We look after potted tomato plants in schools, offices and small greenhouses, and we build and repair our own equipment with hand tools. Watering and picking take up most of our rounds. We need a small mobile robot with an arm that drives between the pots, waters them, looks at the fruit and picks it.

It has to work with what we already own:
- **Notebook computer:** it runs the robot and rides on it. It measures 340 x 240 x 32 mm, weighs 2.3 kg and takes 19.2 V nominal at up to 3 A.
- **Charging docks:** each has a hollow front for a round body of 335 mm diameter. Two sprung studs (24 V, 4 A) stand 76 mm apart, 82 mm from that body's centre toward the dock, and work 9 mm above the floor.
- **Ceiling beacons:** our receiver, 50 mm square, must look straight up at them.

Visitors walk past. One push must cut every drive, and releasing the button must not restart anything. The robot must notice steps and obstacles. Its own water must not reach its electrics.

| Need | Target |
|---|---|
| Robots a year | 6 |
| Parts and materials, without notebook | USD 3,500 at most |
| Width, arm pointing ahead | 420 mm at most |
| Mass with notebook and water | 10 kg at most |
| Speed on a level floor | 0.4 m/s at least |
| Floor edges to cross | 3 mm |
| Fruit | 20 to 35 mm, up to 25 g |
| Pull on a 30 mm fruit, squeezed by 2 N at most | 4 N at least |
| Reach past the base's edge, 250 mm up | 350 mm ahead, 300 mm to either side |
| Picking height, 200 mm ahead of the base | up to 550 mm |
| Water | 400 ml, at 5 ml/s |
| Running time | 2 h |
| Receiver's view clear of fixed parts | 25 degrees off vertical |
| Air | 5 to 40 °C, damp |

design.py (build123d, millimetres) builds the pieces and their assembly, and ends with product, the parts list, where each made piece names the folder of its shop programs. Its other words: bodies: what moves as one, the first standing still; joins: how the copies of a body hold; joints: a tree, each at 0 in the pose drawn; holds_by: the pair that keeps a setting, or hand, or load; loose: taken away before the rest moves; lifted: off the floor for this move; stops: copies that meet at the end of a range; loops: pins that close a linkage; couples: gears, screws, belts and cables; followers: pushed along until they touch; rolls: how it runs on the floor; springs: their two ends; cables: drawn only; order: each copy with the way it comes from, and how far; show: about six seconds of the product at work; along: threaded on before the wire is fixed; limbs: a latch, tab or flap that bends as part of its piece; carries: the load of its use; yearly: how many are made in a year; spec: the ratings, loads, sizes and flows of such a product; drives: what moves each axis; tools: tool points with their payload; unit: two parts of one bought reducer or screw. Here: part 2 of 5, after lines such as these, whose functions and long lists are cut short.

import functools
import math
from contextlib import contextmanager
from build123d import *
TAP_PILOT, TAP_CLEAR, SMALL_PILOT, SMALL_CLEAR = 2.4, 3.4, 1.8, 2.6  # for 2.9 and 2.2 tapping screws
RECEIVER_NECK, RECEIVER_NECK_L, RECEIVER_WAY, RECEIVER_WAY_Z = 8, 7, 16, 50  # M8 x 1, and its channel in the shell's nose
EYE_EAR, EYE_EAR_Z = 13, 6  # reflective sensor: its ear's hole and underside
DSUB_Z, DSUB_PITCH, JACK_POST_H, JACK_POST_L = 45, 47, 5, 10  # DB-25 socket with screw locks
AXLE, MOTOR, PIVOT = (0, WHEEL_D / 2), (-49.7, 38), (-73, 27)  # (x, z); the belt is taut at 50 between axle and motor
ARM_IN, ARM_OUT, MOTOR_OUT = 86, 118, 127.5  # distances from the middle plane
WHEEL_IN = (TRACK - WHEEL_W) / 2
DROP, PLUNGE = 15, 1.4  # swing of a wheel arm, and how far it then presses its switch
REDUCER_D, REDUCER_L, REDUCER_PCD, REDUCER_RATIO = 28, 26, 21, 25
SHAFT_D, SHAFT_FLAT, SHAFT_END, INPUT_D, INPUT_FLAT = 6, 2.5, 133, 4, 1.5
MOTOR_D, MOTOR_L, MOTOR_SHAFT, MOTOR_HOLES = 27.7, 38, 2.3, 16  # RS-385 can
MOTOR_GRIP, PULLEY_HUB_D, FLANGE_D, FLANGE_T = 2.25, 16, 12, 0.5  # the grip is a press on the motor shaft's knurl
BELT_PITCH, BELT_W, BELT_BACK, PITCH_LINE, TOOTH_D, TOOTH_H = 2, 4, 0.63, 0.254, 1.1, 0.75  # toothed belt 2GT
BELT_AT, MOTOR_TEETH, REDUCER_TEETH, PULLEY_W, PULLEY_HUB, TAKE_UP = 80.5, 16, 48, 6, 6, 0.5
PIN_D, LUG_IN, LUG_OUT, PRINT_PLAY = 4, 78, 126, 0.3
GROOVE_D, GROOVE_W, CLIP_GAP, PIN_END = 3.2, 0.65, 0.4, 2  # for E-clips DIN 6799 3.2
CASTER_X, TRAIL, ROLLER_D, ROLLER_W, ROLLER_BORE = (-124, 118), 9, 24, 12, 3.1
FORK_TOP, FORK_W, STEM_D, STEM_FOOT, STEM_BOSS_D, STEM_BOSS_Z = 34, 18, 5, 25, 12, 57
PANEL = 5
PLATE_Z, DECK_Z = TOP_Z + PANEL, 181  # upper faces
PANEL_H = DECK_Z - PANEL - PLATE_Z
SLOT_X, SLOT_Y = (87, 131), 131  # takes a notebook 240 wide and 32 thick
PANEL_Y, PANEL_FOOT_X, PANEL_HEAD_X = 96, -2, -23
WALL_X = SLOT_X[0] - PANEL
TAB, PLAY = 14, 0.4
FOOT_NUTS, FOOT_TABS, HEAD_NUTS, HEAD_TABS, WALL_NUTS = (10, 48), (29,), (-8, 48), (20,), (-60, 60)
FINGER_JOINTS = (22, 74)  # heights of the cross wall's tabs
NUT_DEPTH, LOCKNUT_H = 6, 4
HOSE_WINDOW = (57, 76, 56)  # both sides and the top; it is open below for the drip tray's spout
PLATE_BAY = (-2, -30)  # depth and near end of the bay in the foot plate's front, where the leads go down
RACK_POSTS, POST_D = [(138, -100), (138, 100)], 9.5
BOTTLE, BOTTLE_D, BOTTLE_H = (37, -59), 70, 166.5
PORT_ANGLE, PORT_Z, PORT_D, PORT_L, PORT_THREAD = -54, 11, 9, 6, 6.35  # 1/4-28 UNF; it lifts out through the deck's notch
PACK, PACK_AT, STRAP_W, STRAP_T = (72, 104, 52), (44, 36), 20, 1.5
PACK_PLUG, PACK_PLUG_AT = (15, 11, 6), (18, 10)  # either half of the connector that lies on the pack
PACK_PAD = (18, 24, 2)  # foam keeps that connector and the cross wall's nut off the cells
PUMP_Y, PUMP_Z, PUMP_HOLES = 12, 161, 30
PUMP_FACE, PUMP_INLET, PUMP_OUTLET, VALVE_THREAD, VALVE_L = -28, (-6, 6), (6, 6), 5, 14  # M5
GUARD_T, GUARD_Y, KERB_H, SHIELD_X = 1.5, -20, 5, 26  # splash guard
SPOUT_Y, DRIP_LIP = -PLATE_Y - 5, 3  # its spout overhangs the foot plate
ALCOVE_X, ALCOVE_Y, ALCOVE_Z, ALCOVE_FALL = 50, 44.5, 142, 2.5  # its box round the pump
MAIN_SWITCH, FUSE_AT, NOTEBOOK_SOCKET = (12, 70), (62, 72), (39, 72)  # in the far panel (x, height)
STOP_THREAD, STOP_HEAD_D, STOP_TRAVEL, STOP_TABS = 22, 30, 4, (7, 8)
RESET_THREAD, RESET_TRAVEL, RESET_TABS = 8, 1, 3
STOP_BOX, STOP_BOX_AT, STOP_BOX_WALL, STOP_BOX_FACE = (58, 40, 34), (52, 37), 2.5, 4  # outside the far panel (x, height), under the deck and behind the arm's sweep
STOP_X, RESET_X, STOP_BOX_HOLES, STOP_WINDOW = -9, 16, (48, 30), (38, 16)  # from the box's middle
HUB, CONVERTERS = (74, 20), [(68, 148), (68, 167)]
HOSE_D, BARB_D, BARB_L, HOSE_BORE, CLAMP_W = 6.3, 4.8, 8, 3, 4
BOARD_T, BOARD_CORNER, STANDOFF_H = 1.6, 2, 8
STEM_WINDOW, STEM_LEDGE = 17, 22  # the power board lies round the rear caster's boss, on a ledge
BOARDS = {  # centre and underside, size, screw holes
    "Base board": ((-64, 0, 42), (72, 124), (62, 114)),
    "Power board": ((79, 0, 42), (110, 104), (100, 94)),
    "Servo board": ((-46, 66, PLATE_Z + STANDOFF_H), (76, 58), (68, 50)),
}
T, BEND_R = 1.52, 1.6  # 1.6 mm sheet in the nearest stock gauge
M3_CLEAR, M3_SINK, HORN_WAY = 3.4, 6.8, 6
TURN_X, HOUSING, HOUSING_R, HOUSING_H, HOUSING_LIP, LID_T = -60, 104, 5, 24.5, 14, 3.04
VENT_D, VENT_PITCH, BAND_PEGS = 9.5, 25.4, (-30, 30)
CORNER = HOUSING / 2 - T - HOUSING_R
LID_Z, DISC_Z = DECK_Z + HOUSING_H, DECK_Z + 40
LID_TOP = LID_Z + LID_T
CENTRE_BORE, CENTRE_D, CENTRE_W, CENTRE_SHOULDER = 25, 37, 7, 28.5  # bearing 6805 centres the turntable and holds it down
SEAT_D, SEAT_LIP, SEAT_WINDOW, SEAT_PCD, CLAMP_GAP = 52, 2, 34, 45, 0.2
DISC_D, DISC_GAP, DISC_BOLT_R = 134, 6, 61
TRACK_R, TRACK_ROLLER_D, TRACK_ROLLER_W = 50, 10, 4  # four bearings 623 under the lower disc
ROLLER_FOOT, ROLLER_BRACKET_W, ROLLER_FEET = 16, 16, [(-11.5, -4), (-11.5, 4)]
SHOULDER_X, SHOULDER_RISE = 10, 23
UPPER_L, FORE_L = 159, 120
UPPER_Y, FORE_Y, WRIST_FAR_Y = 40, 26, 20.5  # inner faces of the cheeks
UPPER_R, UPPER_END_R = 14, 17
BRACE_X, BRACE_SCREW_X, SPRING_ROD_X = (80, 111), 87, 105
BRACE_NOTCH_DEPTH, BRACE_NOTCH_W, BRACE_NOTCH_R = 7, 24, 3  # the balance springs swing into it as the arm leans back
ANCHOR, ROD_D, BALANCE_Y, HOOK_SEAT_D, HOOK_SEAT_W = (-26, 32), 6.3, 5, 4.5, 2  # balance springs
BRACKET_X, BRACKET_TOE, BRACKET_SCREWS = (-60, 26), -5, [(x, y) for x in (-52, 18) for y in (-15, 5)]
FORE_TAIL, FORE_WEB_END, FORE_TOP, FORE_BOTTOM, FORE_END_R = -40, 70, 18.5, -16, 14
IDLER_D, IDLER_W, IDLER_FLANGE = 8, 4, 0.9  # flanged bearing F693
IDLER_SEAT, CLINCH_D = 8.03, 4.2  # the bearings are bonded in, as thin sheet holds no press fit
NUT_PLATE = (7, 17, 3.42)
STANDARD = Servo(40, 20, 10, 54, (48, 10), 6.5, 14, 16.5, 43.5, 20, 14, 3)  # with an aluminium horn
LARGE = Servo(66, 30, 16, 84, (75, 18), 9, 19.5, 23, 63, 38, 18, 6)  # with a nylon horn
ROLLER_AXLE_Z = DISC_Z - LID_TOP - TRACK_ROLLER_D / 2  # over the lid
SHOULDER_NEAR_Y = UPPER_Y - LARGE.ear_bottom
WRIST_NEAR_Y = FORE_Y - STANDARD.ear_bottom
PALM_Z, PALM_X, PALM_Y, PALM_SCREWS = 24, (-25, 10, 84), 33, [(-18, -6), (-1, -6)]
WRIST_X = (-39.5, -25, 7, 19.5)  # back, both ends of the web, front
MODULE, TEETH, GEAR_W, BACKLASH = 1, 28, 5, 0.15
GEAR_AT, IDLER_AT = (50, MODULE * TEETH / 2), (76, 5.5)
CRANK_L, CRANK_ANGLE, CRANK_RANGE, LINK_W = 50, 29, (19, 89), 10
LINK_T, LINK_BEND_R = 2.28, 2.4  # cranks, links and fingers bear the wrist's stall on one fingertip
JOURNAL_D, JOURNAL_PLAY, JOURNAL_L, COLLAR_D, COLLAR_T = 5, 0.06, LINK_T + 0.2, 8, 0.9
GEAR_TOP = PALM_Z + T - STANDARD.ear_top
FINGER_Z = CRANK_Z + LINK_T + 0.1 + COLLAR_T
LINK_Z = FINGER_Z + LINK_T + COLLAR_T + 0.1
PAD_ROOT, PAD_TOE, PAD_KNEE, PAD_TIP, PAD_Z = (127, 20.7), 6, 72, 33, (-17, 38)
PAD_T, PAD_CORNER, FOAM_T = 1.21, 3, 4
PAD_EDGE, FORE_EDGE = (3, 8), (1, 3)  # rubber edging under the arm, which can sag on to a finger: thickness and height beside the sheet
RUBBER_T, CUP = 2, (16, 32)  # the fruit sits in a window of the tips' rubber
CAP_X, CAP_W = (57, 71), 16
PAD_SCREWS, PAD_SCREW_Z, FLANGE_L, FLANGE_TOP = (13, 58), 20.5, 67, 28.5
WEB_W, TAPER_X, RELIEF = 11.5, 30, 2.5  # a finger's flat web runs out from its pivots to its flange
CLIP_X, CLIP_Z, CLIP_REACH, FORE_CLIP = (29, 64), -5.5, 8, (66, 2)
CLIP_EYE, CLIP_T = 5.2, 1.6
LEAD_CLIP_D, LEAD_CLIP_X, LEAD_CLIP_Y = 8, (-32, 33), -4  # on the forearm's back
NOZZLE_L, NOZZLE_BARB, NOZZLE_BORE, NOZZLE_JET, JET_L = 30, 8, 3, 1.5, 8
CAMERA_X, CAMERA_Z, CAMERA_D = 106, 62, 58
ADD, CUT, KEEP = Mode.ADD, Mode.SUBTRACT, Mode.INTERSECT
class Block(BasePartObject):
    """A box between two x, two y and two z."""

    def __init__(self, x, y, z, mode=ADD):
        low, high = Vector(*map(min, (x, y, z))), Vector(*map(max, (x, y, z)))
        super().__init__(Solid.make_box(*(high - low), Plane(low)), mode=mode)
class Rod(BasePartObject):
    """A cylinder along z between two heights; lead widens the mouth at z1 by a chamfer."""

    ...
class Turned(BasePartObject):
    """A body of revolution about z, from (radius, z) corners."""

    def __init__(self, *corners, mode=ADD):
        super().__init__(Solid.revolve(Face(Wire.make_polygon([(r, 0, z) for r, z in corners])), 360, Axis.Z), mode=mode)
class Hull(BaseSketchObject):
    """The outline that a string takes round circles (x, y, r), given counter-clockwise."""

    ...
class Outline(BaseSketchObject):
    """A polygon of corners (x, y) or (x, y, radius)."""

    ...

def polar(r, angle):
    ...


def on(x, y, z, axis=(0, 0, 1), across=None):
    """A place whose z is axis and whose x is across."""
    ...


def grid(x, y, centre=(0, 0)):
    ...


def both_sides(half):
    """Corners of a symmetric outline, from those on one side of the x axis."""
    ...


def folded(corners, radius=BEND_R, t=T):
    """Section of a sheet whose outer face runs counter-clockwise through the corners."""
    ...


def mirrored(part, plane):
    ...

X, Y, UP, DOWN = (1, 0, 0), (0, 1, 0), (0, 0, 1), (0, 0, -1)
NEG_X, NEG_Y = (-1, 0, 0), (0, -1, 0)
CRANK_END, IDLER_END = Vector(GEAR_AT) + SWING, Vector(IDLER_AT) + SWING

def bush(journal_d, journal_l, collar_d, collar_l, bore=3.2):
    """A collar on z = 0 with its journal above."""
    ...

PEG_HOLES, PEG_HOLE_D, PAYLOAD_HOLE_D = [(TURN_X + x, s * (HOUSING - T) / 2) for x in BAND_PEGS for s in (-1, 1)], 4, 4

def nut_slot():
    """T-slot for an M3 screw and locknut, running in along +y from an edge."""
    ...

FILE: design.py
def panel_outline():
    with BuildSketch() as panel:
        Outline((PANEL_FOOT_X, 0), (SLOT_X[0], 0), (SLOT_X[0], PANEL_H), (PANEL_HEAD_X, PANEL_H))
        with Locations(*[(x, 0) for x in FOOT_TABS]):
            Rectangle(TAB, 2 * PANEL - 0.6)
        with Locations(*[(x, PANEL_H) for x in HEAD_TABS]):
            Rectangle(TAB, 2 * PANEL)
        with Locations(*[(SLOT_X[0], z) for z in FINGER_JOINTS]):
            Rectangle(2 * PANEL, TAB + PLAY, mode=CUT)
        with Locations(*[(x, 0) for x in FOOT_NUTS], *[Location((x, PANEL_H, 0), 180) for x in HEAD_NUTS]):
            add(nut_slot(), mode=CUT)
    return panel.sketch


def make_near_panel():
    x0, x1, top = HOSE_WINDOW
    with BuildPart() as panel:
        with BuildSketch():
            add(panel_outline())
            Outline((x0, 0), (x1, 0), (x1, top, 4), (x0, top, 4), mode=CUT)
        extrude(amount=PANEL)
    return panel.part


STOP_BOX_CORNERS = grid(*STOP_BOX_HOLES)
STOP_BOX_SCREWS, STOP_BOX_PEGS = STOP_BOX_CORNERS[::3], STOP_BOX_CORNERS[1:3]


def make_far_panel():
    with BuildPart() as panel:
        with BuildSketch():
            add(panel_outline())
            with Locations(MAIN_SWITCH, FUSE_AT):  # for M12 and M8 necks
                Circle(6.2, mode=CUT)
            with Locations(NOTEBOOK_SOCKET):
                Circle(4.2, mode=CUT)
            with Locations(STOP_BOX_AT):
                RectangleRounded(*STOP_WINDOW, 3, mode=CUT)
                for d, spots in ((TAP_CLEAR, STOP_BOX_SCREWS), (PEG_HOLE_D, STOP_BOX_PEGS)):
                    with Locations(*spots):
                        Circle(d / 2, mode=CUT)
        extrude(amount=PANEL)
    return panel.part


def make_stop_housing():
    """A yellow box for the stop and its reset. Its open side lies on the far panel, at z = 0, and its face looks toward -z."""
    (length, height, depth), wall, peg = STOP_BOX, STOP_BOX_WALL, (PEG_HOLE_D - PRINT_PLAY) / 2
    with BuildPart() as housing:
        with BuildSketch():
            RectangleRounded(length, height, 5)
        extrude(amount=-depth)
        fillet(housing.edges().group_by(Axis.Z)[0], 2)
        with BuildSketch():
            RectangleRounded(length - 2 * wall, height - 2 * wall, 5 - wall)
            with Locations(*STOP_BOX_CORNERS):
                Circle(4, mode=CUT)
        extrude(amount=STOP_BOX_FACE - depth, mode=CUT)
        with Locations(*STOP_BOX_SCREWS):
            Rod(TAP_PILOT, -11, 0, CUT, lead=0.4)
        with Locations(*STOP_BOX_PEGS):
            Turned((0, 0), (peg, 0), (peg, 3), (peg - 0.5, 3.5), (0, 3.5))
        for x, d in ((STOP_X, STOP_THREAD), (RESET_X, RESET_THREAD)):
            with Locations((x, 0)):
                Rod(d + PRINT_PLAY, STOP_BOX_FACE - depth, -depth, CUT, lead=0.3)
    return housing.part


PUMP_SCREWS = [(PUMP_Y + k * PUMP_HOLES / 2, PUMP_Z) for k in (-1, 1)]
CONVERTER_SCREWS = [(y + k * 14, z) for y, z in CONVERTERS for k in (-1, 1)]
WALL_SCREWS = PUMP_SCREWS + CONVERTER_SCREWS


def make_cross_wall():
    """The notebook leans on it; pump and serial converters hang on its front."""
    with BuildPart() as wall:
        with BuildSketch():
            Outline((-PANEL_Y, 0), (PANEL_Y, 0), (PANEL_Y, PANEL_H), (-PANEL_Y, PANEL_H))
            with Locations(*[(0, z) for z in FINGER_JOINTS]):
                Rectangle(2 * (PANEL_Y + PANEL), TAB)
            with Locations(*[(y, 0) for y in WALL_NUTS]):
                add(nut_slot(), mode=CUT)
        extrude(amount=PANEL)
        with Locations(*[(y, z - PLATE_Z, PANEL) for y, z in WALL_SCREWS]):
            CounterSinkHole(M3_CLEAR / 2, M3_SINK / 2, PANEL, 90)
    return wall.part


def tray_outline(inset):
    """The floor under the bottle, with its spout through the near panel and over the foot plate's edge."""
    edge = PRINT_PLAY + inset
    front, back, near, far = PLATE_BAY[0] + inset, WALL_X - edge, edge - PANEL_Y, GUARD_Y - inset
    left, right, tip = HOSE_WINDOW[0] + edge, HOSE_WINDOW[1] - edge, SPOUT_Y
    with BuildSketch() as outline:
        Outline((front, far), (front, near, 4 - inset), (left, near), (left, tip), (right, tip), (right, near), (back, near), (back, far))
    return outline.sketch


def make_splash_guard():
    """Parts the water from the pack and the leads: a box round the pump drains into a tray under the bottle, and that beyond the foot plate."""
    t, top = GUARD_T, DECK_Z - PANEL - 0.5
    with BuildPart() as guard:
        extrude(Plane.XY.offset(PLATE_Z) * tray_outline(0), KERB_H)
        extrude(Plane.XY.offset(PLATE_Z + t) * tray_outline(t), KERB_H, mode=CUT)
        Block((HOSE_WINDOW[0] + PRINT_PLAY, HOSE_WINDOW[1] - PRINT_PLAY), (SPOUT_Y, SPOUT_Y + t), (PLATE_Z - DRIP_LIP, PLATE_Z))  # no drop creeps back under this lip
        Block((SHIELD_X, WALL_X - PRINT_PLAY), (GUARD_Y - t, GUARD_Y), (PLATE_Z, top))
        Block((ALCOVE_X, WALL_X), (GUARD_Y - t, ALCOVE_Y), (ALCOVE_Z, top))
        with BuildSketch(Plane.YZ.offset(ALCOVE_X + t)):
            Outline((GUARD_Y - t, ALCOVE_Z + t), (ALCOVE_Y - t, ALCOVE_Z + t + ALCOVE_FALL), (ALCOVE_Y - t, top), (GUARD_Y - t, top))
        extrude(amount=WALL_X - ALCOVE_X - 2 * t, mode=CUT)
        with BuildSketch(Plane.XZ.offset(-ALCOVE_Y)):  # way for the pump's lead
            with Locations(((ALCOVE_X + WALL_X) / 2, top)):
                SlotCenterToCenter(2 * (top - PUMP_Z), 8, rotation=90)
        extrude(amount=t, mode=CUT)
        with Locations(*[on(WALL_X, y, z, NEG_X) for y, z in PUMP_SCREWS]):
            Rod(M3_CLEAR, 0, t, CUT)
    return guard.part


POST_THREAD = 9


def post(d, length):
    """A round spacer, tapped M3 at both ends."""
    r = d / 2
    with BuildPart() as part:
        Turned((0, 0), (r - 0.3, 0), (r, 0.3), (r, length - 0.3), (r - 0.3, length), (0, length))
        with Locations(on(0, 0, length), on(0, 0, 0, DOWN)):
            Turned((0, 0), (1.5, 0), (1.5, -POST_THREAD), (1.25, -POST_THREAD), (1.25, -POST_THREAD - 1.5), (0, -POST_THREAD - 2.25), mode=CUT)
    return part.part


def make_rack_post():
    return post(POST_D, PANEL_H)


def make_board(name):
    _, size, holes = BOARDS[name]
    with BuildPart() as board:
        with BuildSketch():
            RectangleRounded(*size, BOARD_CORNER)
            with Locations(*grid(*holes)):
                Circle(1.6, mode=CUT)
        extrude(amount=BOARD_T)
    return board.part


def make_base_board():
    return make_board("Base board")


STEM_ON_BOARD = (CASTER_X[1] - BOARDS["Power board"][0][0], 0)


def make_power_board():
    with BuildPart() as board:
        add(make_board("Power board"))
        with Locations(STEM_ON_BOARD):
            Rod(STEM_WINDOW, 0, BOARD_T, CUT)
    return board.part


def make_servo_board():
    return make_board("Servo board")


# ---------------------------------------------------------------- turntable
DISC_BOLTS = [polar(DISC_BOLT_R, a) for a in (0, 75, 140, 220, 285)]
SEAT_SCREWS = [polar(SEAT_PCD / 2, a) for a in (0, 90, 180, 270)]
ROLLER_BRACKETS = [Rot(0, 0, a) * Pos(TRACK_R - TRACK_ROLLER_W / 2 - 0.5, 0) for a in (45, 135, 225, 315)]


def servo_window(servo):
    with BuildSketch() as window:
        with Locations((servo.middle, 0)):
            RectangleRounded(servo.length + 1, servo.width + 1, 1)
        with Locations(*servo.holes):
            Circle(M3_CLEAR / 2)
    return window.sketch


def horn_pattern(servo):
    with BuildSketch() as pattern:
        Circle(HORN_WAY / 2)  # reaches the horn's centre screw
        with Locations(*servo.horn_holes):
            Circle(M3_CLEAR / 2)
    return pattern.sketch


def make_housing_band():
    """Two of these close the housing's rim; each lies round two of the posts."""
    h = HOUSING / 2
    with BuildPart() as band:
        extrude(folded([(-h, h - HOUSING_LIP - 0.8), (-h, -h), (h, -h), (h, HOUSING_LIP - h)], HOUSING_R), HOUSING_H)
        for x in BAND_PEGS:  # pegs that stand in the deck
            Block((x - 1.5, x + 1.5), (-h, T - h), (0.5 - PANEL, 0))
        with Locations(*[on(*polar(h, a), HOUSING_H / 2, (*polar(1, a), 0), (*polar(1, a + 90), 0)) for a in (-90, 180)]):
            with GridLocations(VENT_PITCH, 1, 3, 1):
                Rod(VENT_D, -2 * T, T, CUT)
    return band.part


def make_housing_lid():
    with BuildPart() as lid:
        with BuildSketch():
            RectangleRounded(HOUSING, HOUSING, HOUSING_R + T)
            Circle(SEAT_WINDOW / 2, mode=CUT)
            with Locations(*grid(2 * CORNER, 2 * CORNER), *SEAT_SCREWS, *[bracket * Pos(foot) for bracket in ROLLER_BRACKETS for foot in ROLLER_FEET]):
                Circle(M3_CLEAR / 2, mode=CUT)
        extrude(amount=LID_T)
    return lid.part


def make_bearing_seat():
    """Its lip holds the centre bearing's outer ring down on the lid."""
    r, top = SEAT_D / 2, CENTRE_W + SEAT_LIP
    with BuildPart() as seat:
        Turned((SEAT_WINDOW / 2, 0), (r - 0.3, 0), (r, 0.3), (r, top), (SEAT_WINDOW / 2, top))
        Rod(CENTRE_D, CENTRE_W, 0, CUT, lead=0.5)
        with Locations(*SEAT_SCREWS):
            Rod(3, 0, top, CUT)  # M3
    return seat.part


def make_turntable_hub():
    """Stands in the centre bearing's inner ring and carries the lower disc."""
    r, shoulder, top = CENTRE_BORE / 2, CENTRE_SHOULDER / 2, DISC_Z - LID_TOP
    with BuildPart() as hub:
        Turned((0, CLAMP_GAP), (r - 0.5, CLAMP_GAP), (r, CLAMP_GAP + 0.5), (r, CENTRE_W), (shoulder, CENTRE_W), (shoulder, top), (0, top))
        extrude(horn_pattern(STANDARD), top, mode=CUT)
    return hub.part


def make_bearing_cap():
    """Lies between the horn and the inner ring, which the horn's four screws clamp against the hub."""
    with BuildPart() as cap:
        with BuildSketch():
            Circle(CENTRE_SHOULDER / 2)
            add(horn_pattern(STANDARD), mode=CUT)
        extrude(amount=LID_T)
    return cap.part


def make_housing_post():
    return post(POST_D, HOUSING_H)


def make_roller_bracket():
    """An angle whose slot lets its roller be set against the disc."""
    top = ROLLER_AXLE_Z + TRACK_ROLLER_D / 2 - 0.8
    with BuildPart() as bracket:
        extrude(Plane.XZ * folded([(-ROLLER_FOOT, 0), (0, 0), (0, top)]), ROLLER_BRACKET_W / 2, both=True)
        with Locations(*ROLLER_FEET):
            Rod(M3_CLEAR, 0, T, CUT)
        with BuildSketch(Plane.YZ):
            with Locations((0, ROLLER_AXLE_Z)):
                SlotOverall(M3_CLEAR + 0.6, M3_CLEAR, rotation=90)
        extrude(amount=-T, mode=CUT)
    return bracket.part


def make_nut_plate():
    """Takes both screws of a servo's ear, where no spanner has room."""
    with BuildPart() as plate:
        with BuildSketch():
            RectangleRounded(*NUT_PLATE[:2], 1.5)
            with GridLocations(1, STANDARD.hole_pitch[1], 1, 2):
                Circle(1.5, mode=CUT)  # M3
        extrude(amount=NUT_PLATE[2])
    return plate.part


def disc():
    with BuildSketch() as outline:
        Circle(DISC_D / 2)
        with Locations(*DISC_BOLTS):
            Circle(M3_CLEAR / 2, mode=CUT)
    return outline.sketch


def make_lower_disc():
    with BuildPart() as lower:
        with BuildSketch():
            add(disc())
            add(horn_pattern(STANDARD), mode=CUT)
        extrude(amount=T)
    return lower.part


def make_upper_disc():
    with BuildPart() as upper:
        with BuildSketch():
            add(disc())
            with Locations(*[(x + SHOULDER_X, y) for x, y in BRACKET_SCREWS]):
                Circle(M3_CLEAR / 2, mode=CUT)
        extrude(amount=T)
    return upper.part


# ---------------------------------------------------------------- links
def side(y):
    """The plane of a cheek at y; a sketch on it has x along the link and y up, and grows toward -y."""
    return Plane.XZ.offset(-y)


def channel(near, far, web, reach):
    """A long U whose outer faces lie at y = near and far and z = web, with its cheeks out to z = reach."""
    corners = [(far, reach), (far, web), (near, web), (near, reach)]
    with BuildPart() as stock:
        extrude(Plane.YZ * folded(corners if web < reach else corners[::-1]), 200, both=True)
    return stock.part


def shoulder_cheek(outline, y, toe):
    """An angle whose upright has its outer face at y; its ear carries the springs' rod."""
    corners = [(y, 60), (y, -SHOULDER_RISE), (toe, -SHOULDER_RISE)]
    with BuildPart() as cheek:
        extrude(side(0) * outline, 40, both=True)
        extrude(Plane.YZ * folded(corners if toe > y else corners[::-1]), 100, both=True, mode=KEEP)
        with Locations(on(ANCHOR[0], 0, ANCHOR[1], Y)):
            Rod(M3_CLEAR, -40, 40, CUT)
        with Locations(*BRACKET_SCREWS):
            Rod(M3_CLEAR, -SHOULDER_RISE, T - SHOULDER_RISE, CUT)
    return cheek.part


def make_servo_cheek():
    (back, front), (ax, az), foot = BRACKET_X, ANCHOR, -SHOULDER_RISE
    with BuildSketch() as outline:
        Outline((back, foot), (front, foot), (front, 20, 5), (ax + 14, 20, 4), (ax + 5, az + 6, 4), (ax - 5, az + 6, 4), (ax - 14, 20, 4), (back, 20, 5))
        add(servo_window(LARGE), mode=CUT)
    return shoulder_cheek(outline.sketch, SHOULDER_NEAR_Y, BRACKET_TOE + 0.5)


def make_idler_cheek():
    (back, front), (ax, az), foot = BRACKET_X, ANCHOR, -SHOULDER_RISE
    with BuildSketch() as outline:
        Outline((back, foot), (front, foot), (front, -8, 4), (ax + 5, az + 6, 4), (ax - 5, az + 6, 4), (back, -8, 4))
        Circle(CLINCH_D / 2, mode=CUT)
    return shoulder_cheek(outline.sketch, -FORE_Y - T, BRACKET_TOE - 0.5)


def upper_arm_plate(ends):
    with BuildPart() as plate:
        with BuildSketch():
            Hull((0, 0, UPPER_R), (UPPER_L, 0, UPPER_END_R))
            with Locations((BRACE_SCREW_X, 0), (SPRING_ROD_X, 0), *[(x, 0) for x in (32, 50, 68, 128)]):
                Circle(M3_CLEAR / 2, mode=CUT)
            for x, end in zip((0, UPPER_L), ends):
                with Locations((x, 0)):
                    add(end, mode=CUT)
        extrude(amount=T)
    return plate.part


def make_horn_plate():
    return upper_arm_plate([horn_pattern(LARGE), horn_pattern(STANDARD)])


def make_bearing_plate():
    return upper_arm_plate([Face(Wire.make_circle(IDLER_SEAT / 2))] * 2)


def make_brace():
    with BuildPart() as brace:
        with BuildSketch(side(UPPER_Y)):
            Outline((BRACE_X[0], -15), (BRACE_X[1], -15), (BRACE_X[1], 8, 3), (BRACE_X[0], 8, 3))
            with Locations((BRACE_SCREW_X, 0), (SPRING_ROD_X, 0)):
                Circle(M3_CLEAR / 2, mode=CUT)
        extrude(amount=2 * UPPER_Y)
        add(channel(UPPER_Y, -UPPER_Y, -15, 20), mode=KEEP)
        with Locations(*[(sum(BRACE_X) / 2, y) for y in (-22, 22)]):
            Rod(8, -15, -15 + T, CUT)
        with BuildSketch(Plane.XY.offset(-15)):
            with Locations((BRACE_X[0], 0)):
                RectangleRounded(2 * BRACE_NOTCH_DEPTH, BRACE_NOTCH_W, BRACE_NOTCH_R)
        extrude(amount=T, mode=CUT)
    return brace.part


ANCHOR_ROD_L, BRACE_ROD_L = SHOULDER_NEAR_Y - T + FORE_Y, 2 * (UPPER_Y - T)


def spring_rod(length, middle):
    """A spacer with two grooves that keep the springs' hooks in place."""
    with BuildPart() as rod:
        add(post(ROD_D, length))
        with Locations((0, 0, middle - BALANCE_Y), (0, 0, middle + BALANCE_Y)):
            Turned((HOOK_SEAT_D / 2, -HOOK_SEAT_W / 2), (ROD_D, -HOOK_SEAT_W / 2), (ROD_D, HOOK_SEAT_W / 2), (HOOK_SEAT_D / 2, HOOK_SEAT_W / 2), mode=CUT)
    return rod.part


def make_anchor_rod():
    return spring_rod(ANCHOR_ROD_L, FORE_Y)


def make_brace_rod():
    return spring_rod(BRACE_ROD_L, BRACE_ROD_L / 2)


def idler_spacer(length):
    """Its nose bears on the bearing's inner ring alone."""
    return bush(5.4, 1, 7.9, length - 1)


LONG_SPACER = UPPER_Y + T + IDLER_FLANGE - IDLER_W - FORE_Y - T
SHORT_SPACER = FORE_Y + T + IDLER_FLANGE - IDLER_W - WRIST_FAR_Y - T


def make_long_spacer():
    return idler_spacer(LONG_SPACER)


def make_short_spacer():
    return idler_spacer(SHORT_SPACER)


def make_forearm():
    """A channel with the elbow servo in its tail; its two cheeks reach on to the wrist."""
    neck = FORE_TOP - BEND_R - 3 * T
    with BuildPart() as forearm:
        with BuildSketch(side(FORE_Y + T)):
            Outline((FORE_TAIL, FORE_BOTTOM, 6), (FORE_WEB_END, FORE_BOTTOM), (FORE_WEB_END, FORE_TOP), (FORE_TAIL, FORE_TOP))
            Outline((FORE_WEB_END, FORE_BOTTOM), (FORE_L, -FORE_END_R), (FORE_L, FORE_END_R), (FORE_WEB_END, neck))
            with Locations((FORE_L, 0)):
                Circle(FORE_END_R)
            with Locations(FORE_CLIP, (FORE_CLIP[0] + 22, 0)):
                Circle(M3_CLEAR / 2, mode=CUT)
        extrude(amount=2 * (FORE_Y + T))
        add(channel(FORE_Y + T, -FORE_Y - T, FORE_TOP, -20), mode=KEEP)
        with BuildSketch(side(FORE_Y + T)):
            add(servo_window(STANDARD))
            with Locations((FORE_L, 0)):
                add(horn_pattern(STANDARD))
        extrude(amount=T, mode=CUT)
        with BuildSketch(side(-FORE_Y)):
            Circle(CLINCH_D / 2)
            with Locations((FORE_L, 0)):
                Circle(IDLER_SEAT / 2)
        extrude(amount=T, mode=CUT)
        with Locations(*[(x, 0) for x in (-20, 15, 50)]):
            Rod(12, FORE_TOP - T, FORE_TOP, CUT)
        with Locations(*[(x, LEAD_CLIP_Y) for x in LEAD_CLIP_X]):
            Rod(M3_CLEAR, FORE_TOP - T, FORE_TOP, CUT)
    return forearm.part


def make_forearm_edging():
    """A slit rubber strip over the lower edge of one cheek, whose middle is y = 0."""
    lip, lap = FORE_EDGE
    edge = [(FORE_TAIL + 6, FORE_BOTTOM), (FORE_WEB_END, FORE_BOTTOM), (FORE_L, -FORE_END_R)]
    with BuildPart() as edging:
        for under, over, half, mode in ((RUBBER_T, lap, T / 2 + lip, ADD), (0, lap + 1, T / 2, CUT)):
            with BuildSketch(Plane.XZ):
                Outline(*[(x, z - under) for x, z in edge], *[(x, z + over) for x, z in reversed(edge)])
            extrude(amount=half, both=True, mode=mode)
    return edging.part

# ---------------------------------------------------------------- hand
def make_wrist_bracket():
    back, web_start, web_end, front = WRIST_X
    with BuildPart() as bracket:
        with BuildSketch(side(WRIST_NEAR_Y)):
            Outline((back, -15, 4), (front, -15, 4), (front, 15, 4), (web_end, 15), (web_end, PALM_Z), (web_start, PALM_Z), (web_start, 15), (back, 15, 4))
            add(servo_window(STANDARD), mode=CUT)
        extrude(amount=WRIST_NEAR_Y)
        with BuildSketch(side(0)):
            Outline((web_start, 8, 4), (-10, -9, 6), (web_end, -9, 6), (web_end, PALM_Z), (web_start, PALM_Z))
            Circle(CLINCH_D / 2, mode=CUT)
        extrude(amount=WRIST_FAR_Y + T)
        add(channel(WRIST_NEAR_Y, -WRIST_FAR_Y - T, PALM_Z, -20), mode=KEEP)
        with Locations(*PALM_SCREWS):
            Rod(M3_CLEAR, PALM_Z - T, PALM_Z, CUT)
    return bracket.part


IDLER_POSTS = [(IDLER_AT[0], s * IDLER_AT[1]) for s in (1, -1)]


def make_palm():
    back, step, front = PALM_X
    with BuildPart() as palm:
        with BuildSketch():
            Outline((back, -19, 3), (step - 8, -19, 4), (step + 6, -PALM_Y, 4), (front, -PALM_Y, 6), (front, PALM_Y, 6), (step, PALM_Y, 4), (step, 7, 3), (back, 7, 3))
            with Locations(GEAR_AT):
                add(servo_window(STANDARD), mode=CUT)
            with Locations(*PALM_SCREWS, *IDLER_POSTS, (GEAR_AT[0], -GEAR_AT[1])):
                Circle(M3_CLEAR / 2, mode=CUT)
            with Locations(*[(x, s * 25.5) for x in (69, 74, 79) for s in (-1, 1)]):
                SlotOverall(8, 2.5, rotation=90, mode=CUT)
        extrude(amount=T)
    return palm.part


def make_camera_plate():
    with BuildPart() as plate:
        with BuildSketch():
            Outline(*both_sides([(IDLER_AT[0] - 6, 19, 2), (CAMERA_X + 14, 19, 2)]))
            with Locations(*IDLER_POSTS):
                Circle(M3_CLEAR / 2, mode=CUT)
            with Locations((CAMERA_X, 0)):
                Circle(M3_CLEAR / 2, mode=CUT)
            with Locations(*[(IDLER_AT[0] + k * 2, s * 13.5) for k in (-1, 1) for s in (-1, 1)]):
                SlotOverall(5, 2, rotation=90, mode=CUT)
        extrude(amount=T)
    return plate.part


GEAR_PHASE = 90 / TEETH  # the screw holes lie a quarter of a pitch off a tooth, so one gear serves both sides
GEAR_SCREWS = [polar(STANDARD.horn_pcd / 2, a + GEAR_PHASE) for a in (0, 180)]


def make_gear():
    pitch_r = MODULE * TEETH / 2
    base_r, root_r, tip_r = pitch_r * math.cos(math.radians(20)), pitch_r - 1.25 * MODULE, pitch_r + MODULE
    involute = lambda r: math.degrees(math.tan(math.acos(base_r / r)) - math.acos(base_r / r))
    half = lambda r: 90 / TEETH - math.degrees(BACKLASH / 2 / pitch_r) + involute(pitch_r) - involute(max(r, base_r))
    with BuildPart() as gear:
        with BuildSketch():
            with BuildLine():
                for a in (360 * k / TEETH for k in range(TEETH)):
                    for s in (-1, 1):
                        Line(*[polar(r, a + s * half(r)) for r in (root_r, base_r)])
                        ThreePointArc(*[polar(r, a + s * half(r)) for r in (base_r, pitch_r, tip_r)])
                    Line(polar(tip_r, a - half(tip_r)), polar(tip_r, a + half(tip_r)))
                    Line(polar(root_r, a + half(root_r)), polar(root_r, a + 360 / TEETH - half(root_r)))
            make_face()
            Circle(JOURNAL_D / 2, mode=CUT)
            with Locations(*GEAR_SCREWS):
                Circle(M3_CLEAR / 2, mode=CUT)
        extrude(amount=GEAR_W)
    return gear.part


def make_crank():
    with BuildPart() as crank:
        with BuildSketch():
            Circle(11)
            with Locations((CRANK_L / 2, 0)):
                SlotCenterToCenter(CRANK_L, LINK_W)
            with Locations((0, 0), (CRANK_L, 0)):
                Circle(JOURNAL_D / 2, mode=CUT)
            with PolarLocations(STANDARD.horn_pcd / 2, 2):
                Circle(M3_CLEAR / 2, mode=CUT)
        extrude(amount=LINK_T)
    return crank.part


def make_idler_link():
    with BuildPart() as link:
        with BuildSketch():
            with Locations((CRANK_L / 2, 0)):
                SlotCenterToCenter(CRANK_L, LINK_W)
            with Locations((0, 0), (CRANK_L, 0)):
                Circle(JOURNAL_D / 2, mode=CUT)
        extrude(amount=LINK_T)
    return link.part


def make_gear_post():
    return bush(JOURNAL_D - JOURNAL_PLAY, GEAR_W + JOURNAL_L, COLLAR_D - 0.1, PALM_Z - GEAR_TOP - 0.1)


def make_link_post():
    return bush(JOURNAL_D - JOURNAL_PLAY, JOURNAL_L, COLLAR_D - 0.1, PALM_Z - LINK_Z - LINK_T - 0.1)


def make_pivot_bush():
    return bush(JOURNAL_D - JOURNAL_PLAY, JOURNAL_L, COLLAR_D - 0.1, COLLAR_T)


# Fingers and pads are built from the pad's root: x along the pad, y outward.
FINGER_PIVOTS = [tuple((end - Vector(PAD_ROOT)).rotate(Axis.Z, PAD_TOE))[:2] for end in (CRANK_END, IDLER_END)]
KNEE = Pos(PAD_KNEE, -PAD_T) * Rot(0, 0, PAD_TOE)


@functools.cache
def make_left_finger():
    """An angle whose flange runs on to the link's pivot, and ends there in a round relief."""
    (crank, idler), heel = FINGER_PIVOTS, LINK_BEND_R + LINK_T
    with BuildPart() as finger:
        extrude(Plane.YZ * folded([(0, FLANGE_TOP), (0, FINGER_Z), (WEB_W, FINGER_Z)], LINK_BEND_R, LINK_T), FLANGE_L)
        fillet(finger.edges().filter_by(Axis.Y).group_by(Axis.Z)[-1], 5)
        fillet(finger.edges().filter_by(Axis.Z).group_by(Axis.Y)[-1].sort_by(Axis.X)[-1], 2)
        with BuildSketch(Plane.XY.offset(FINGER_Z)):
            Hull((*crank, LINK_W / 2), (*idler, LINK_W / 2), (TAPER_X, WEB_W - 4, 4))
            Outline((0, 0), (FLANGE_L, 0), (FLANGE_L, heel), (0, heel), mode=CUT)
            with Locations((-RELIEF / 2, 0)):
                SlotCenterToCenter(2 * heel, RELIEF, rotation=90, mode=CUT)
            with Locations(crank, idler):
                Circle(M3_CLEAR / 2, mode=CUT)
        extrude(amount=LINK_T)
        with BuildSketch(side(LINK_T)):
            with Locations(*[(x, PAD_SCREW_Z) for x in PAD_SCREWS]):
                Circle(M3_CLEAR / 2)
            with Locations((sum(PAD_SCREWS) / 2, PAD_SCREW_Z)):
                SlotOverall(PAD_SCREWS[1] - PAD_SCREWS[0] - 12, M3_CLEAR)
        extrude(amount=LINK_T, mode=CUT)
    return finger.part


def make_right_finger():
    return mirrored(make_left_finger(), Plane.XZ)


PAD_HOLES = [(x, PAD_SCREW_Z) for x in PAD_SCREWS]
CLIP_HOLES = [(x, CLIP_Z) for x in CLIP_X]


def pad(holes):
    """The pads close in toward their knees; their tips are parallel."""
    with BuildPart() as plate:
        extrude(Plane.XY.offset(PAD_Z[0]) * folded([(0, -PAD_T), (PAD_KNEE, -PAD_T), tuple((KNEE * Pos(PAD_TIP, 0)).position)[:2]], t=PAD_T), PAD_Z[1] - PAD_Z[0])
        fillet([edge for edge in plate.edges() if abs(edge.length - PAD_T) < 0.001], PAD_CORNER)
        with BuildSketch(side(0)):
            with Locations(*holes):
                Circle(M3_CLEAR / 2)
        extrude(amount=PAD_T, mode=CUT)
    return plate.part


def make_left_pad():
    return pad(PAD_HOLES + CLIP_HOLES)


def make_right_pad():
    return mirrored(pad(PAD_HOLES), Plane.XZ)


def lining_outline(length):
    with BuildSketch() as outline:
        with Locations((length / 2, sum(PAD_Z) / 2)):
            RectangleRounded(length - 1, PAD_Z[1] - PAD_Z[0], PAD_CORNER)
    return outline.sketch


def make_pad_lining():
    with BuildPart() as foam:
        extrude(lining_outline(PAD_KNEE), FOAM_T)
        with Locations(*PAD_HOLES, *CLIP_HOLES):
            Rod(7, 0, FOAM_T, CUT)
    return foam.part


def make_tip_lining():
    with BuildPart() as foam:
        extrude(lining_outline(PAD_TIP), FOAM_T - RUBBER_T)
    return foam.part


def make_tip_cup():
    """The window's rim lies behind the fruit, and draws it off the vine."""
    with BuildPart() as cup:
        with BuildSketch():
            add(lining_outline(PAD_TIP))
            with Locations((PAD_TIP / 2, sum(PAD_Z) / 2)):
                SlotOverall(CUP[1], CUP[0], rotation=90, mode=CUT)
        extrude(amount=RUBBER_T)
    return cup.part


def make_finger_cap():
    """A round rubber end on each finger's flange, notched for the nut."""
    root, tip = CAP_X
    with BuildPart() as cap:
        with BuildSketch():
            Outline(*both_sides([(root, CAP_W / 2), (tip, CAP_W / 2, CAP_W / 2 - 1)]))
            with Locations((root, 0)):
                SlotCenterToCenter(2 * (PAD_SCREWS[1] - root), 8, mode=CUT)
        extrude(amount=RUBBER_T)
    return cap.part


def make_pad_edging():
    """A rubber strip on a pad's back; its lower half hangs below the pad. Turned over, it fits the other finger."""
    thick, height = PAD_EDGE
    line = lambda y: [(PAD_CORNER, y), (PAD_KNEE - 1, y), *[tuple((KNEE * Pos(x, PAD_T + y)).position)[:2] for x in (1, PAD_TIP - PAD_CORNER)]]
    with BuildPart() as edging:
        with BuildSketch():
            Outline(*line(0), *line(thick)[::-1])
        extrude(amount=height / 2, both=True)
    return edging.part


def make_nozzle():
    """A barb for hose of 4 mm bore, and a jet at the far end."""
    r = ROD_D / 2
    with BuildPart() as nozzle:
        Turned((NOZZLE_BORE / 2, 0), (2, 0), (2.4, 2), (2.4, NOZZLE_BARB), (r, NOZZLE_BARB), (r, NOZZLE_L - 0.5), (r - 0.5, NOZZLE_L), (NOZZLE_JET / 2, NOZZLE_L),
               (NOZZLE_JET / 2, NOZZLE_L - JET_L + 0.3 * (NOZZLE_BORE - NOZZLE_JET)), (NOZZLE_BORE / 2, NOZZLE_L - JET_L))
    return nozzle.part


# ---------------------------------------------------------------- standard parts
HEADS = {2.2: (4.2, 1.8), 2.5: (5, 2.1), 2.9: (5.5, 2.4), 3: (5.6, 2.4)}


@functools.cache
def make_screw(d, length):
    """Pan head with a cross recess; 2.2 and 2.9 are pointed tapping screws."""
    head_d, head_h = HEADS[d]
    tip_r, tip_l = (0.1 * d, 0.8 * d) if d in (2.2, 2.9) else (0.38 * d, 0.12 * d)
    with BuildPart() as screw:
        Turned((0, -length), (tip_r, -length), (d / 2, tip_l - length), (d / 2, 0), (head_d / 2, 0), (head_d / 2, 0.45 * head_h), (0.42 * head_d, 0.8 * head_h), (0.29 * head_d, head_h), (0, head_h))
        with PolarLocations(0, 2, 0, 180):
            Block((-0.25 * head_d, 0.25 * head_d), (-0.1 * d, 0.1 * d), (0.45 * head_h, head_h), CUT)
    return screw.part


@functools.cache
def make_button_screw(d, length):
    """Button head with a hexagon socket, for an angled key where the deck leaves no room for a driver."""
    with BuildPart() as screw:
        Turned((0, -length), (0.38 * d, -length), (d / 2, 0.12 * d - length), (d / 2, 0), (0.95 * d, 0), (0.95 * d, 0.08 * d), (0.86 * d, 0.22 * d), (0.42 * d, 0.55 * d), (0, 0.55 * d))
        with BuildSketch(Plane.XY.offset(0.55 * d)):
            RegularPolygon(1, 6, major_radius=False)
        extrude(amount=-1.1, mode=CUT)
    return screw.part


@functools.cache
def make_countersunk_screw(length):
    with BuildPart() as screw:
        Turned((0, -length), (1.2, -length), (1.5, 0.3 - length), (1.5, -1.86), (3.36, 0), (0, 0))
        with BuildSketch():
            RegularPolygon(1, 6, major_radius=False)
        extrude(amount=-1.3, mode=CUT)
    return screw.part


@functools.cache
def make_set_screw(d, length):
    with BuildPart() as screw:
        Turned((0, -length), (0.38 * d, -length), (d / 2, 0.12 * d - length), (d / 2, 0), (0, 0))
        with BuildSketch():
            RegularPolygon(d / 4, 6, major_radius=False)
        extrude(amount=-d / 2, mode=CUT)
    return screw.part


def make_locknut():
    with BuildPart() as nut:
        with BuildSketch():
            RegularPolygon(2.75, 6, major_radius=False)
        extrude(amount=2.4)
        Turned((0, 2.4), (2.6, 2.4), (2.6, 3.4), (2.2, LOCKNUT_H), (0, LOCKNUT_H))
        Rod(3, 0, LOCKNUT_H, CUT)
    return nut.part


def make_clinch_nut():
    with BuildPart() as nut:
        Turned((1.5, -0.9), (CLINCH_D / 2, -0.9), (CLINCH_D / 2, 0), (3.15, 0), (3.15, 1.5), (1.5, 1.5))
    return nut.part


@functools.cache
def make_ring(bore, outside, height):
    """A washer, spacer, insert or bearing ring; also a coil spring at its fitted length."""
    with BuildPart() as ring:
        Rod(outside, 0, height)
        Rod(bore, 0, height, CUT)
    return ring.part


def make_caster_pin():
    with BuildPart() as pin:
        Rod(3, 0, FORK_W)
        chamfer(pin.edges().filter_by(GeomType.CIRCLE), 0.3)
    return pin.part


def make_e_clip():
    with BuildPart() as clip:
        Rod(7, 0, 0.6)
        Rod(GROOVE_D, 0, 0.6, CUT)
        Block((0, 4), (-1.35, 1.35), (0, 0.6), CUT)
    return clip.part


def make_ring_terminal():
    with BuildPart() as terminal:
        Rod(6, 0, 0.5)
        Block((0, 6), (-1.5, 1.5), (0, 0.5))
        with Locations(on(0, 0, 1.6, X)):
            Rod(3, 4.5, 10)
        Rod(3.2, 0, 0.5, CUT)
    return terminal.part


def make_roller_outer_ring():
    """Outer ring of a bearing 623, with sunk shields."""
    r, w = TRACK_ROLLER_D / 2, TRACK_ROLLER_W
    with BuildPart() as ring:
        Turned((2.8, 0.3), (4.1, 0.3), (4.1, 0), (r, 0), (r, w), (4.1, w), (4.1, w - 0.3), (2.8, w - 0.3))
    return ring.part


def make_idler_outer_ring():
    """Flanged ring with sunk shields; the flange's seat is z = 0."""
    r, low = IDLER_D / 2, IDLER_FLANGE - IDLER_W
    with BuildPart() as ring:
        Turned((2.45, low + 0.3), (3.4, low + 0.3), (3.4, low), (r - 0.2, low), (r, low + 0.2), (r, 0), (4.75, 0), (4.75, IDLER_FLANGE), (3.4, IDLER_FLANGE),
               (3.4, IDLER_FLANGE - 0.3), (2.45, IDLER_FLANGE - 0.3))
    return ring.part


def make_p_clip(d):
    """Nylon P-clip, opened to d: its tab lies on z = 0 round the screw, its eye runs along x."""
    with BuildPart() as clip:
        with Locations(on(0, CLIP_REACH, CLIP_EYE, X)):
            Rod(d + 2, -3.5, 3.5)
        Block((-3.5, 3.5), (-3.5, CLIP_REACH), (0, CLIP_T))
        with Locations(on(0, CLIP_REACH, CLIP_EYE, X)):
            Rod(d, -4, 4, CUT)
        Rod(M3_CLEAR, 0, 2, CUT)
    return clip.part


# ---------------------------------------------------------------- bought units
@functools.cache
def make_servo_case(servo):
    """The output axis is z, the horn's face z = 0."""
    with BuildPart() as case:
        with BuildSketch(Plane.XY.offset(-servo.bottom)):
            with Locations((servo.middle, 0)):
                RectangleRounded(servo.length, servo.width, 1.5)
        extrude(amount=servo.bottom - servo.top)
        chamfer(case.edges().group_by(Axis.Z)[0] + case.edges().group_by(Axis.Z)[-1], 0.8)
        with BuildSketch(Plane.XY.offset(-servo.ear_bottom)):
            with Locations((servo.middle, 0)):
                RectangleRounded(servo.ears, servo.width - 1, 1.5)
            with Locations(*servo.holes):
                Circle(M3_CLEAR / 2, mode=CUT)
        extrude(amount=servo.ear_bottom - servo.ear_top)
        for z in (5 - servo.bottom, -servo.ear_bottom - 3):  # seams of the case's three shells
            with BuildSketch(Plane.XY.offset(z)):
                with Locations((servo.middle, 0)):
                    Rectangle(servo.length + 2, servo.width + 2)
                    RectangleRounded(servo.length - 0.6, servo.width - 0.6, 1.2, mode=CUT)
            extrude(amount=0.4, mode=CUT)
        Rod(10, -servo.top, 1.5 - servo.top)
        Rod(6.1, -servo.top - 8, 0, CUT)
        with Locations(*grid(servo.length - 6, servo.width - 6, (servo.middle, 0))):  # wells of the case screws
            Rod(3.4, -servo.bottom, 1.5 - servo.bottom, CUT)
    return case.part


@functools.cache
def make_servo_horn(servo):
    """Splined output with its round horn and centre screw."""
    with BuildPart() as horn:
        Rod(6, -servo.top - 7.9, 0)
        Rod(9, 1.7 - servo.top, 0)
        Rod(servo.horn_d, -servo.horn_t, 0)
        Rod(4.5, -1, 0, CUT)
        with Locations(*servo.horn_holes):
            Rod(3, -servo.horn_t, 0, CUT)
    return horn.part


def make_motor_can():
    """Front face on z = 0, shaft toward -z."""
    with BuildPart() as can:
        Turned((0, -2.5), (5, -2.5), (5, 0), (MOTOR_D / 2 - 0.8, 0), (MOTOR_D / 2, 0.8), (MOTOR_D / 2, MOTOR_L), (0, MOTOR_L))
        Rod(19, 5, MOTOR_L - 4, CUT)
        Rod(MOTOR_SHAFT + 0.06, -3, MOTOR_L, CUT)
        with Locations((0, -MOTOR_HOLES / 2), (0, MOTOR_HOLES / 2)):
            Rod(2.5, 0, 4, CUT)
    return can.part


def make_motor_rotor():
    with BuildPart() as rotor:
        Rod(MOTOR_SHAFT, -11.5, MOTOR_L + 8)
        Turned((0, 5.1), (3, 5.1), (3, 7), (9, 7), (9, 26), (3.5, 26), (3.5, MOTOR_L - 4.1), (0, MOTOR_L - 4.1))
    return rotor.part


def make_reducer_housing():
    """Input face on z = 0."""
    with BuildPart() as housing:
        Rod(REDUCER_D, 0, REDUCER_L)
        chamfer(housing.edges().filter_by(GeomType.CIRCLE), 0.5)
        Rod(23, 4, REDUCER_L - 7, CUT)
        Rod(INPUT_D + 0.06, 0, 5, CUT)
        Rod(SHAFT_D + 0.06, 5, REDUCER_L, CUT)
        with PolarLocations(REDUCER_PCD / 2, 3, 90):
            Rod(3, REDUCER_L - 6, REDUCER_L, CUT)
    return housing.part


def make_reducer_input():
    with BuildPart() as shaft:
        Rod(INPUT_D, -13.5, 5)
        Rod(7, 4.1, 11)
        Block((-3, 3), (INPUT_FLAT, 3), (-14, -7), CUT)
    return shaft.part


def make_reducer_output():
    end = SHAFT_END - ARM_IN
    with BuildPart() as shaft:
        Rod(22, 11.2, REDUCER_L - 7.1)
        Rod(SHAFT_D, 12, end)
        Block((-4, 4), (SHAFT_FLAT, 4), (WHEEL_IN - ARM_IN, end), CUT)
    return shaft.part


def tip_radius(teeth):
    return teeth * BELT_PITCH / math.tau - PITCH_LINE


def toothed_rim(teeth):
    with BuildSketch() as rim:
        Circle(tip_radius(teeth))
        with PolarLocations(tip_radius(teeth), teeth):
            SlotOverall(2 * TOOTH_H, TOOTH_D, mode=CUT)
    return rim.sketch


def make_motor_pulley():
    """Flanged on both sides; the belt's middle is z = 0."""
    with BuildPart() as pulley:
        extrude(toothed_rim(MOTOR_TEETH), PULLEY_W / 2, both=True)
        for s in (-1, 1):
            Rod(FLANGE_D, s * (PULLEY_W / 2 - FLANGE_T), s * PULLEY_W / 2)
        Rod(MOTOR_GRIP, -PULLEY_W, PULLEY_W, CUT)
    return pulley.part


PULLEY_SET_Z = -(PULLEY_W + PULLEY_HUB) / 2


def make_reducer_pulley():
    with BuildPart() as pulley:
        extrude(toothed_rim(REDUCER_TEETH), PULLEY_W / 2, both=True)
        Rod(PULLEY_HUB_D, -PULLEY_W / 2 - PULLEY_HUB, 0)
        Rod(INPUT_D, -2 * PULLEY_HUB, PULLEY_W / 2, CUT, lead=0.3)
        with Locations(on(0, 0, PULLEY_SET_Z, Y)):
            Rod(3, 0, PULLEY_HUB_D, CUT)  # M3 set screw on the shaft's flat
    return pulley.part


def make_belt():
    """Its middle is z = 0; only its back is drawn, without the 83 teeth"""
    with BuildPart() as belt:
        with BuildSketch():
            for grow, mode in ((BELT_BACK, ADD), (0.02, CUT)):
                Hull((*AXLE, tip_radius(REDUCER_TEETH) + grow), (*MOTOR, tip_radius(MOTOR_TEETH) + grow), mode=mode)
        extrude(amount=BELT_W / 2, both=True)
    return belt.part


def make_fork_sensor():
    """Light barrier: its ear's hole is the origin, its slot opens toward +x."""
    with BuildPart() as sensor:
        Block((3.5, 14), (-3, 3), (0, 11))
        Block((-3, 4), (-3, 3), (0, 2))
        Block((6.5, 14), (-3, 3), (4, 7), CUT)
        Rod(SMALL_CLEAR, 0, 2, CUT)
    return sensor.part


def make_reflective_sensor():
    """Infrared pair that looks toward -z."""
    with BuildPart() as sensor:
        Block((-9, 9), (-4.5, 4.5), (0, 10))
        Block((8, EYE_EAR + 3), (-3, 3), (EYE_EAR_Z, EYE_EAR_Z + 2))
        with Locations((-4, 0), (4, 0)):
            Rod(5, -2, 0)
        with Locations((EYE_EAR, 0)):
            Rod(SMALL_CLEAR, 0, 10, CUT)
    return sensor.part


def make_drop_switch():
    with BuildPart() as switch:
        Block((-6.4, 6.4), (-2.9, 2.9), (0, 6.5))
        Block((-1.05, 1.05), (-1.55, 1.55), (3, 6.5), CUT)
    return switch.part


def make_drop_plunger():
    with BuildPart() as plunger:
        Block((-1, 1), (-1.5, 1.5), (3 + PLUNGE + 0.2, 8 + PLUNGE))
    return plunger.part


def make_receiver():
    """A nut on its neck holds it in the bumper; its lead plugs in underneath."""
    r = RECEIVER_NECK / 2
    with BuildPart() as eye:
        Turned((0, -RECEIVER_NECK_L), (r, -RECEIVER_NECK_L), (r, 0), (6.5, 0), (6.5, 5), (8.5, 5), (8.5, 7), (7, 8), (0, 8))
        Block((-1.6, 1.6), (-2.9, 2.9), (-RECEIVER_NECK_L - 3, -RECEIVER_NECK_L))  # keyed three-pin plug
    return eye.part


@functools.cache
def make_panel_socket(d, thread_l):
    """A round socket with a threaded neck; the panel's face is z = 0."""
    r = d / 2
    with BuildPart() as socket:
        Turned((0, -5 - thread_l), (r - 0.75, -5 - thread_l), (r - 0.75, -thread_l), (r, -thread_l), (r, 0), (r + 1, 0), (r + 1, 2), (r - 1.2, 2), (r - 1.2, -7), (r - 3, -7), (r - 3, 0), (0, 0))
    return socket.part


def make_notebook_socket():
    """Keyed three-pole socket M8 to IEC 61076-2-104, which no barrel plug enters; the panel's face is z = 0."""
    with BuildPart() as socket:
        with BuildSketch():
            RegularPolygon(5.5, 6, major_radius=False)
        extrude(amount=2.5)
        Turned((0, -13), (3.25, -13), (3.25, -9), (4, -9), (4, 0), (5, 0), (5, 9), (4, 9), (4, 3), (2.7, 3), (2.7, 9), (0, 9))
        with Locations(*[polar(1.7, a) for a in (0, 90, 180)]):
            Rod(1, 4, 9, CUT)
    return socket.part


@functools.cache
def make_panel_nut(d, across_flats, height):
    with BuildPart() as nut:
        with BuildSketch():
            RegularPolygon(across_flats / 2, 6, major_radius=False)
            Circle(d / 2, mode=CUT)
        extrude(amount=height)
    return nut.part


def d_shell(grow):
    with BuildSketch() as shell:
        Outline((-18 - grow, -4 - grow, 2), (18 + grow, -4 - grow, 2), (19.3 + grow, 4 + grow, 2), (-19.3 - grow, 4 + grow, 2))
    return shell.sketch


def d_flange():
    with BuildSketch() as flange:
        RectangleRounded(53, 12.5, 1)
        with GridLocations(DSUB_PITCH, 1, 2, 1):
            Circle(1.6, mode=CUT)
    return flange.sketch


def make_bay_socket():
    with BuildPart() as socket:
        extrude(d_flange(), 1)
        extrude(d_shell(0), 7, both=True)
    return socket.part


def make_bay_plug():
    with BuildPart() as plug:
        with BuildSketch(Plane.XZ):
            Outline((-20.5, 1.2), (20.5, 1.2), (20.5, 14, 2), (8, 28, 2), (-8, 28, 2), (-20.5, 14, 2))
        extrude(amount=7, both=True)
        extrude(Plane.XY.offset(1 + JACK_POST_H) * d_flange(), 2)
        extrude(d_shell(0.1), 7.2, mode=CUT)
    return plug.part


def make_jack_post():
    """Screw lock of a D connector."""
    with BuildPart() as lock:
        with BuildSketch():
            RegularPolygon(2.5, 6, major_radius=False, rotation=30)
        extrude(amount=JACK_POST_H)
        Rod(3, -JACK_POST_L, 0)
        Rod(3, 0.4, JACK_POST_H, CUT)
    return lock.part


def make_main_switch():
    """Toggle switch; the panel's inner face is z = 0."""
    with BuildPart() as switch:
        Block((-14.5, 14.5), (-8, 8), (-18, 0))
        Rod(12, 0, 12)
        with Locations(Pos(0, 0, 10) * Rot(0, 12, 0)):
            Turned((0, 0), (1.5, 0), (2.5, 15), (1.8, 17), (0, 17))
        with GridLocations(12, 1, 2, 1):
            Block((-0.4, 0.4), (-3.15, 3.15), (-26, -18))
    return switch.part


def make_stop_switch():
    """Emergency stop with two contacts; the panel's face is z = 0."""
    r = STOP_THREAD / 2
    with BuildPart() as switch:
        Turned((0, -28), (r - 1.5, -28), (r - 1.5, -14), (r, -14), (r, 0), (r + 3, 0), (r + 3, 4), (r + 1, 6), (0, 6))
        Rod(14.2, -STOP_TRAVEL - 4, 6, CUT)
        with GridLocations(*STOP_TABS, 2, 2):
            Block((-2.4, 2.4), (-0.4, 0.4), (-35, -28))
    return switch.part


def make_stop_button():
    r, under = STOP_HEAD_D / 2, 6 + STOP_TRAVEL
    with BuildPart() as button:
        with BuildSketch(Plane.XZ):
            Outline((0, -3), (7, -3), (7, under), (r, under, 0.5), (r, under + 9, 6), (0, under + 10))
        revolve(axis=Axis.Z)
    return button.part


def make_reset_switch():
    """Push button with a bezel that guards it; the panel's face is z = 0."""
    r = RESET_THREAD / 2
    with BuildPart() as switch:
        Turned((0, -14), (r - 0.75, -14), (r - 0.75, -9), (r, -9), (r, 0), (r + 1.5, 0), (r + 1.5, 1.5), (r, 2.5), (0, 2.5))
        Rod(5.7, -RESET_TRAVEL - 2, 2.5, CUT)
        with GridLocations(RESET_TABS, 1, 2, 1):
            Block((-0.25, 0.25), (-0.9, 0.9), (-18, -14))
    return switch.part


def make_reset_button():
    with BuildPart() as button:
        Turned((0, -2), (2.75, -2), (2.75, 3), (2.25, 3.5), (0, 3.5))
    return button.part


def make_fuse_holder():
    with BuildPart() as holder:
        Turned((0, -30), (4, -30), (4, -22), (6, -22), (6, 0), (7.5, 0), (7.5, 2), (6, 2), (6, 8), (0, 8))
    return holder.part


def make_pack():
    with BuildPart() as pack:
        Box(*PACK, align=(Align.CENTER, Align.CENTER, Align.MIN))
        fillet(pack.edges(), 3)
    return pack.part


def make_pack_pad():
    with BuildPart() as pad:
        with BuildSketch():
            RectangleRounded(*PACK_PAD[:2], 2)
        extrude(amount=PACK_PAD[2])
    return pad.part


def make_pack_plug(way):
    """One half of a keyed connector with two power and two signal contacts; the halves meet on y = 0."""
    width, length, height = PACK_PLUG
    with BuildPart() as half:
        with BuildSketch(Plane.XZ):
            Outline((-width / 2, 0), (width / 2, 0, 2), (width / 2, height, 2), (-width / 2, height))
        extrude(amount=-way * length)
        if way > 0:
            Block((2 - width / 2, width / 2 - 2), (-6, 0), (1, height - 1))
        else:
            Block((2 - width / 2, width / 2 - 2), (-6, 0), (1, height - 1), CUT)
    return half.part


def make_strap():
    """Hook-and-loop strap round the pack and down through the foot plate."""
    with BuildPart() as strap:
        for grow, mode in ((STRAP_T, ADD), (0, CUT)):
            x, top, low = PACK[0] / 2 + grow, PACK[2] + grow, -PANEL - grow
            with BuildSketch(Plane.XZ):
                Outline((-x, low), (x, low), (x, top, 3 + grow), (-x, top, 3 + grow))
            extrude(amount=STRAP_W / 2, both=True, mode=mode)
    return strap.part


def make_bottle():
    """Wide-mouth bottle without its cap, with a port near its foot that shuts when the hose is taken off."""
    r, neck, shoulder = BOTTLE_D / 2, 25.5, BOTTLE_H - 32
    with BuildPart() as bottle:
        for w, mode in ((0, ADD), (1.2, CUT)):
            with BuildSketch(Plane.XZ):
                Outline((0, w), (r - w, w, 6 - w), (r - w, shoulder + 5 - w / 2, 10 - w), (neck - w, shoulder + 14 - w / 2, 3 + w), (neck - w, BOTTLE_H), (0, BOTTLE_H))
            revolve(axis=Axis.Z, mode=mode)
        for z in (BOTTLE_H - 5, BOTTLE_H - 10, BOTTLE_H - 15):  # the neck's thread
            Turned((neck - 0.5, z - 1.2), (neck + 1.2, z - 0.5), (neck + 1.2, z + 0.5), (neck - 0.5, z + 1.2))
        with Locations(on(0, 0, PORT_Z, X)):
            Rod(PORT_D, r - 10, r + PORT_L)
            Rod(PORT_THREAD, r - 1, r + PORT_L, CUT)
            Rod(HOSE_BORE, r - 10, r, CUT)
    return bottle.part


def barbed_fitting(thread_d, thread_l, across_flats, length):
    """A male thread, a hexagon and a barb for hose of 4 mm bore; its seat is z = 0."""
    with BuildPart() as fitting:
        with BuildSketch():
            RegularPolygon(across_flats / 2, 6, major_radius=False)
        extrude(amount=length)
        Rod(thread_d, -thread_l, 0)
        Turned((0, length), (BARB_D / 2, length), (BARB_D / 2, length + BARB_L - 2), (2, length + BARB_L), (0, length + BARB_L))
        Rod(HOSE_BORE, -thread_l, length + BARB_L, CUT)
    return fitting.part


FITTING_L = 12


def make_hose_fitting():
    return barbed_fitting(PORT_THREAD, PORT_L, 8, FITTING_L)


def make_check_valve():
    """Its spring holds a metre of water, so that the bottle cannot run out through the nozzle."""
    return barbed_fitting(VALVE_THREAD, VALVE_THREAD, 8, VALVE_L)


def make_hose_clamp():
    """Crimp ring, closed on the hose."""
    with BuildPart() as clamp:
        Rod(HOSE_D + 1, 0, CLAMP_W)
        Rod(HOSE_D - 0.2, 0, CLAMP_W, CUT)
    return clamp.part
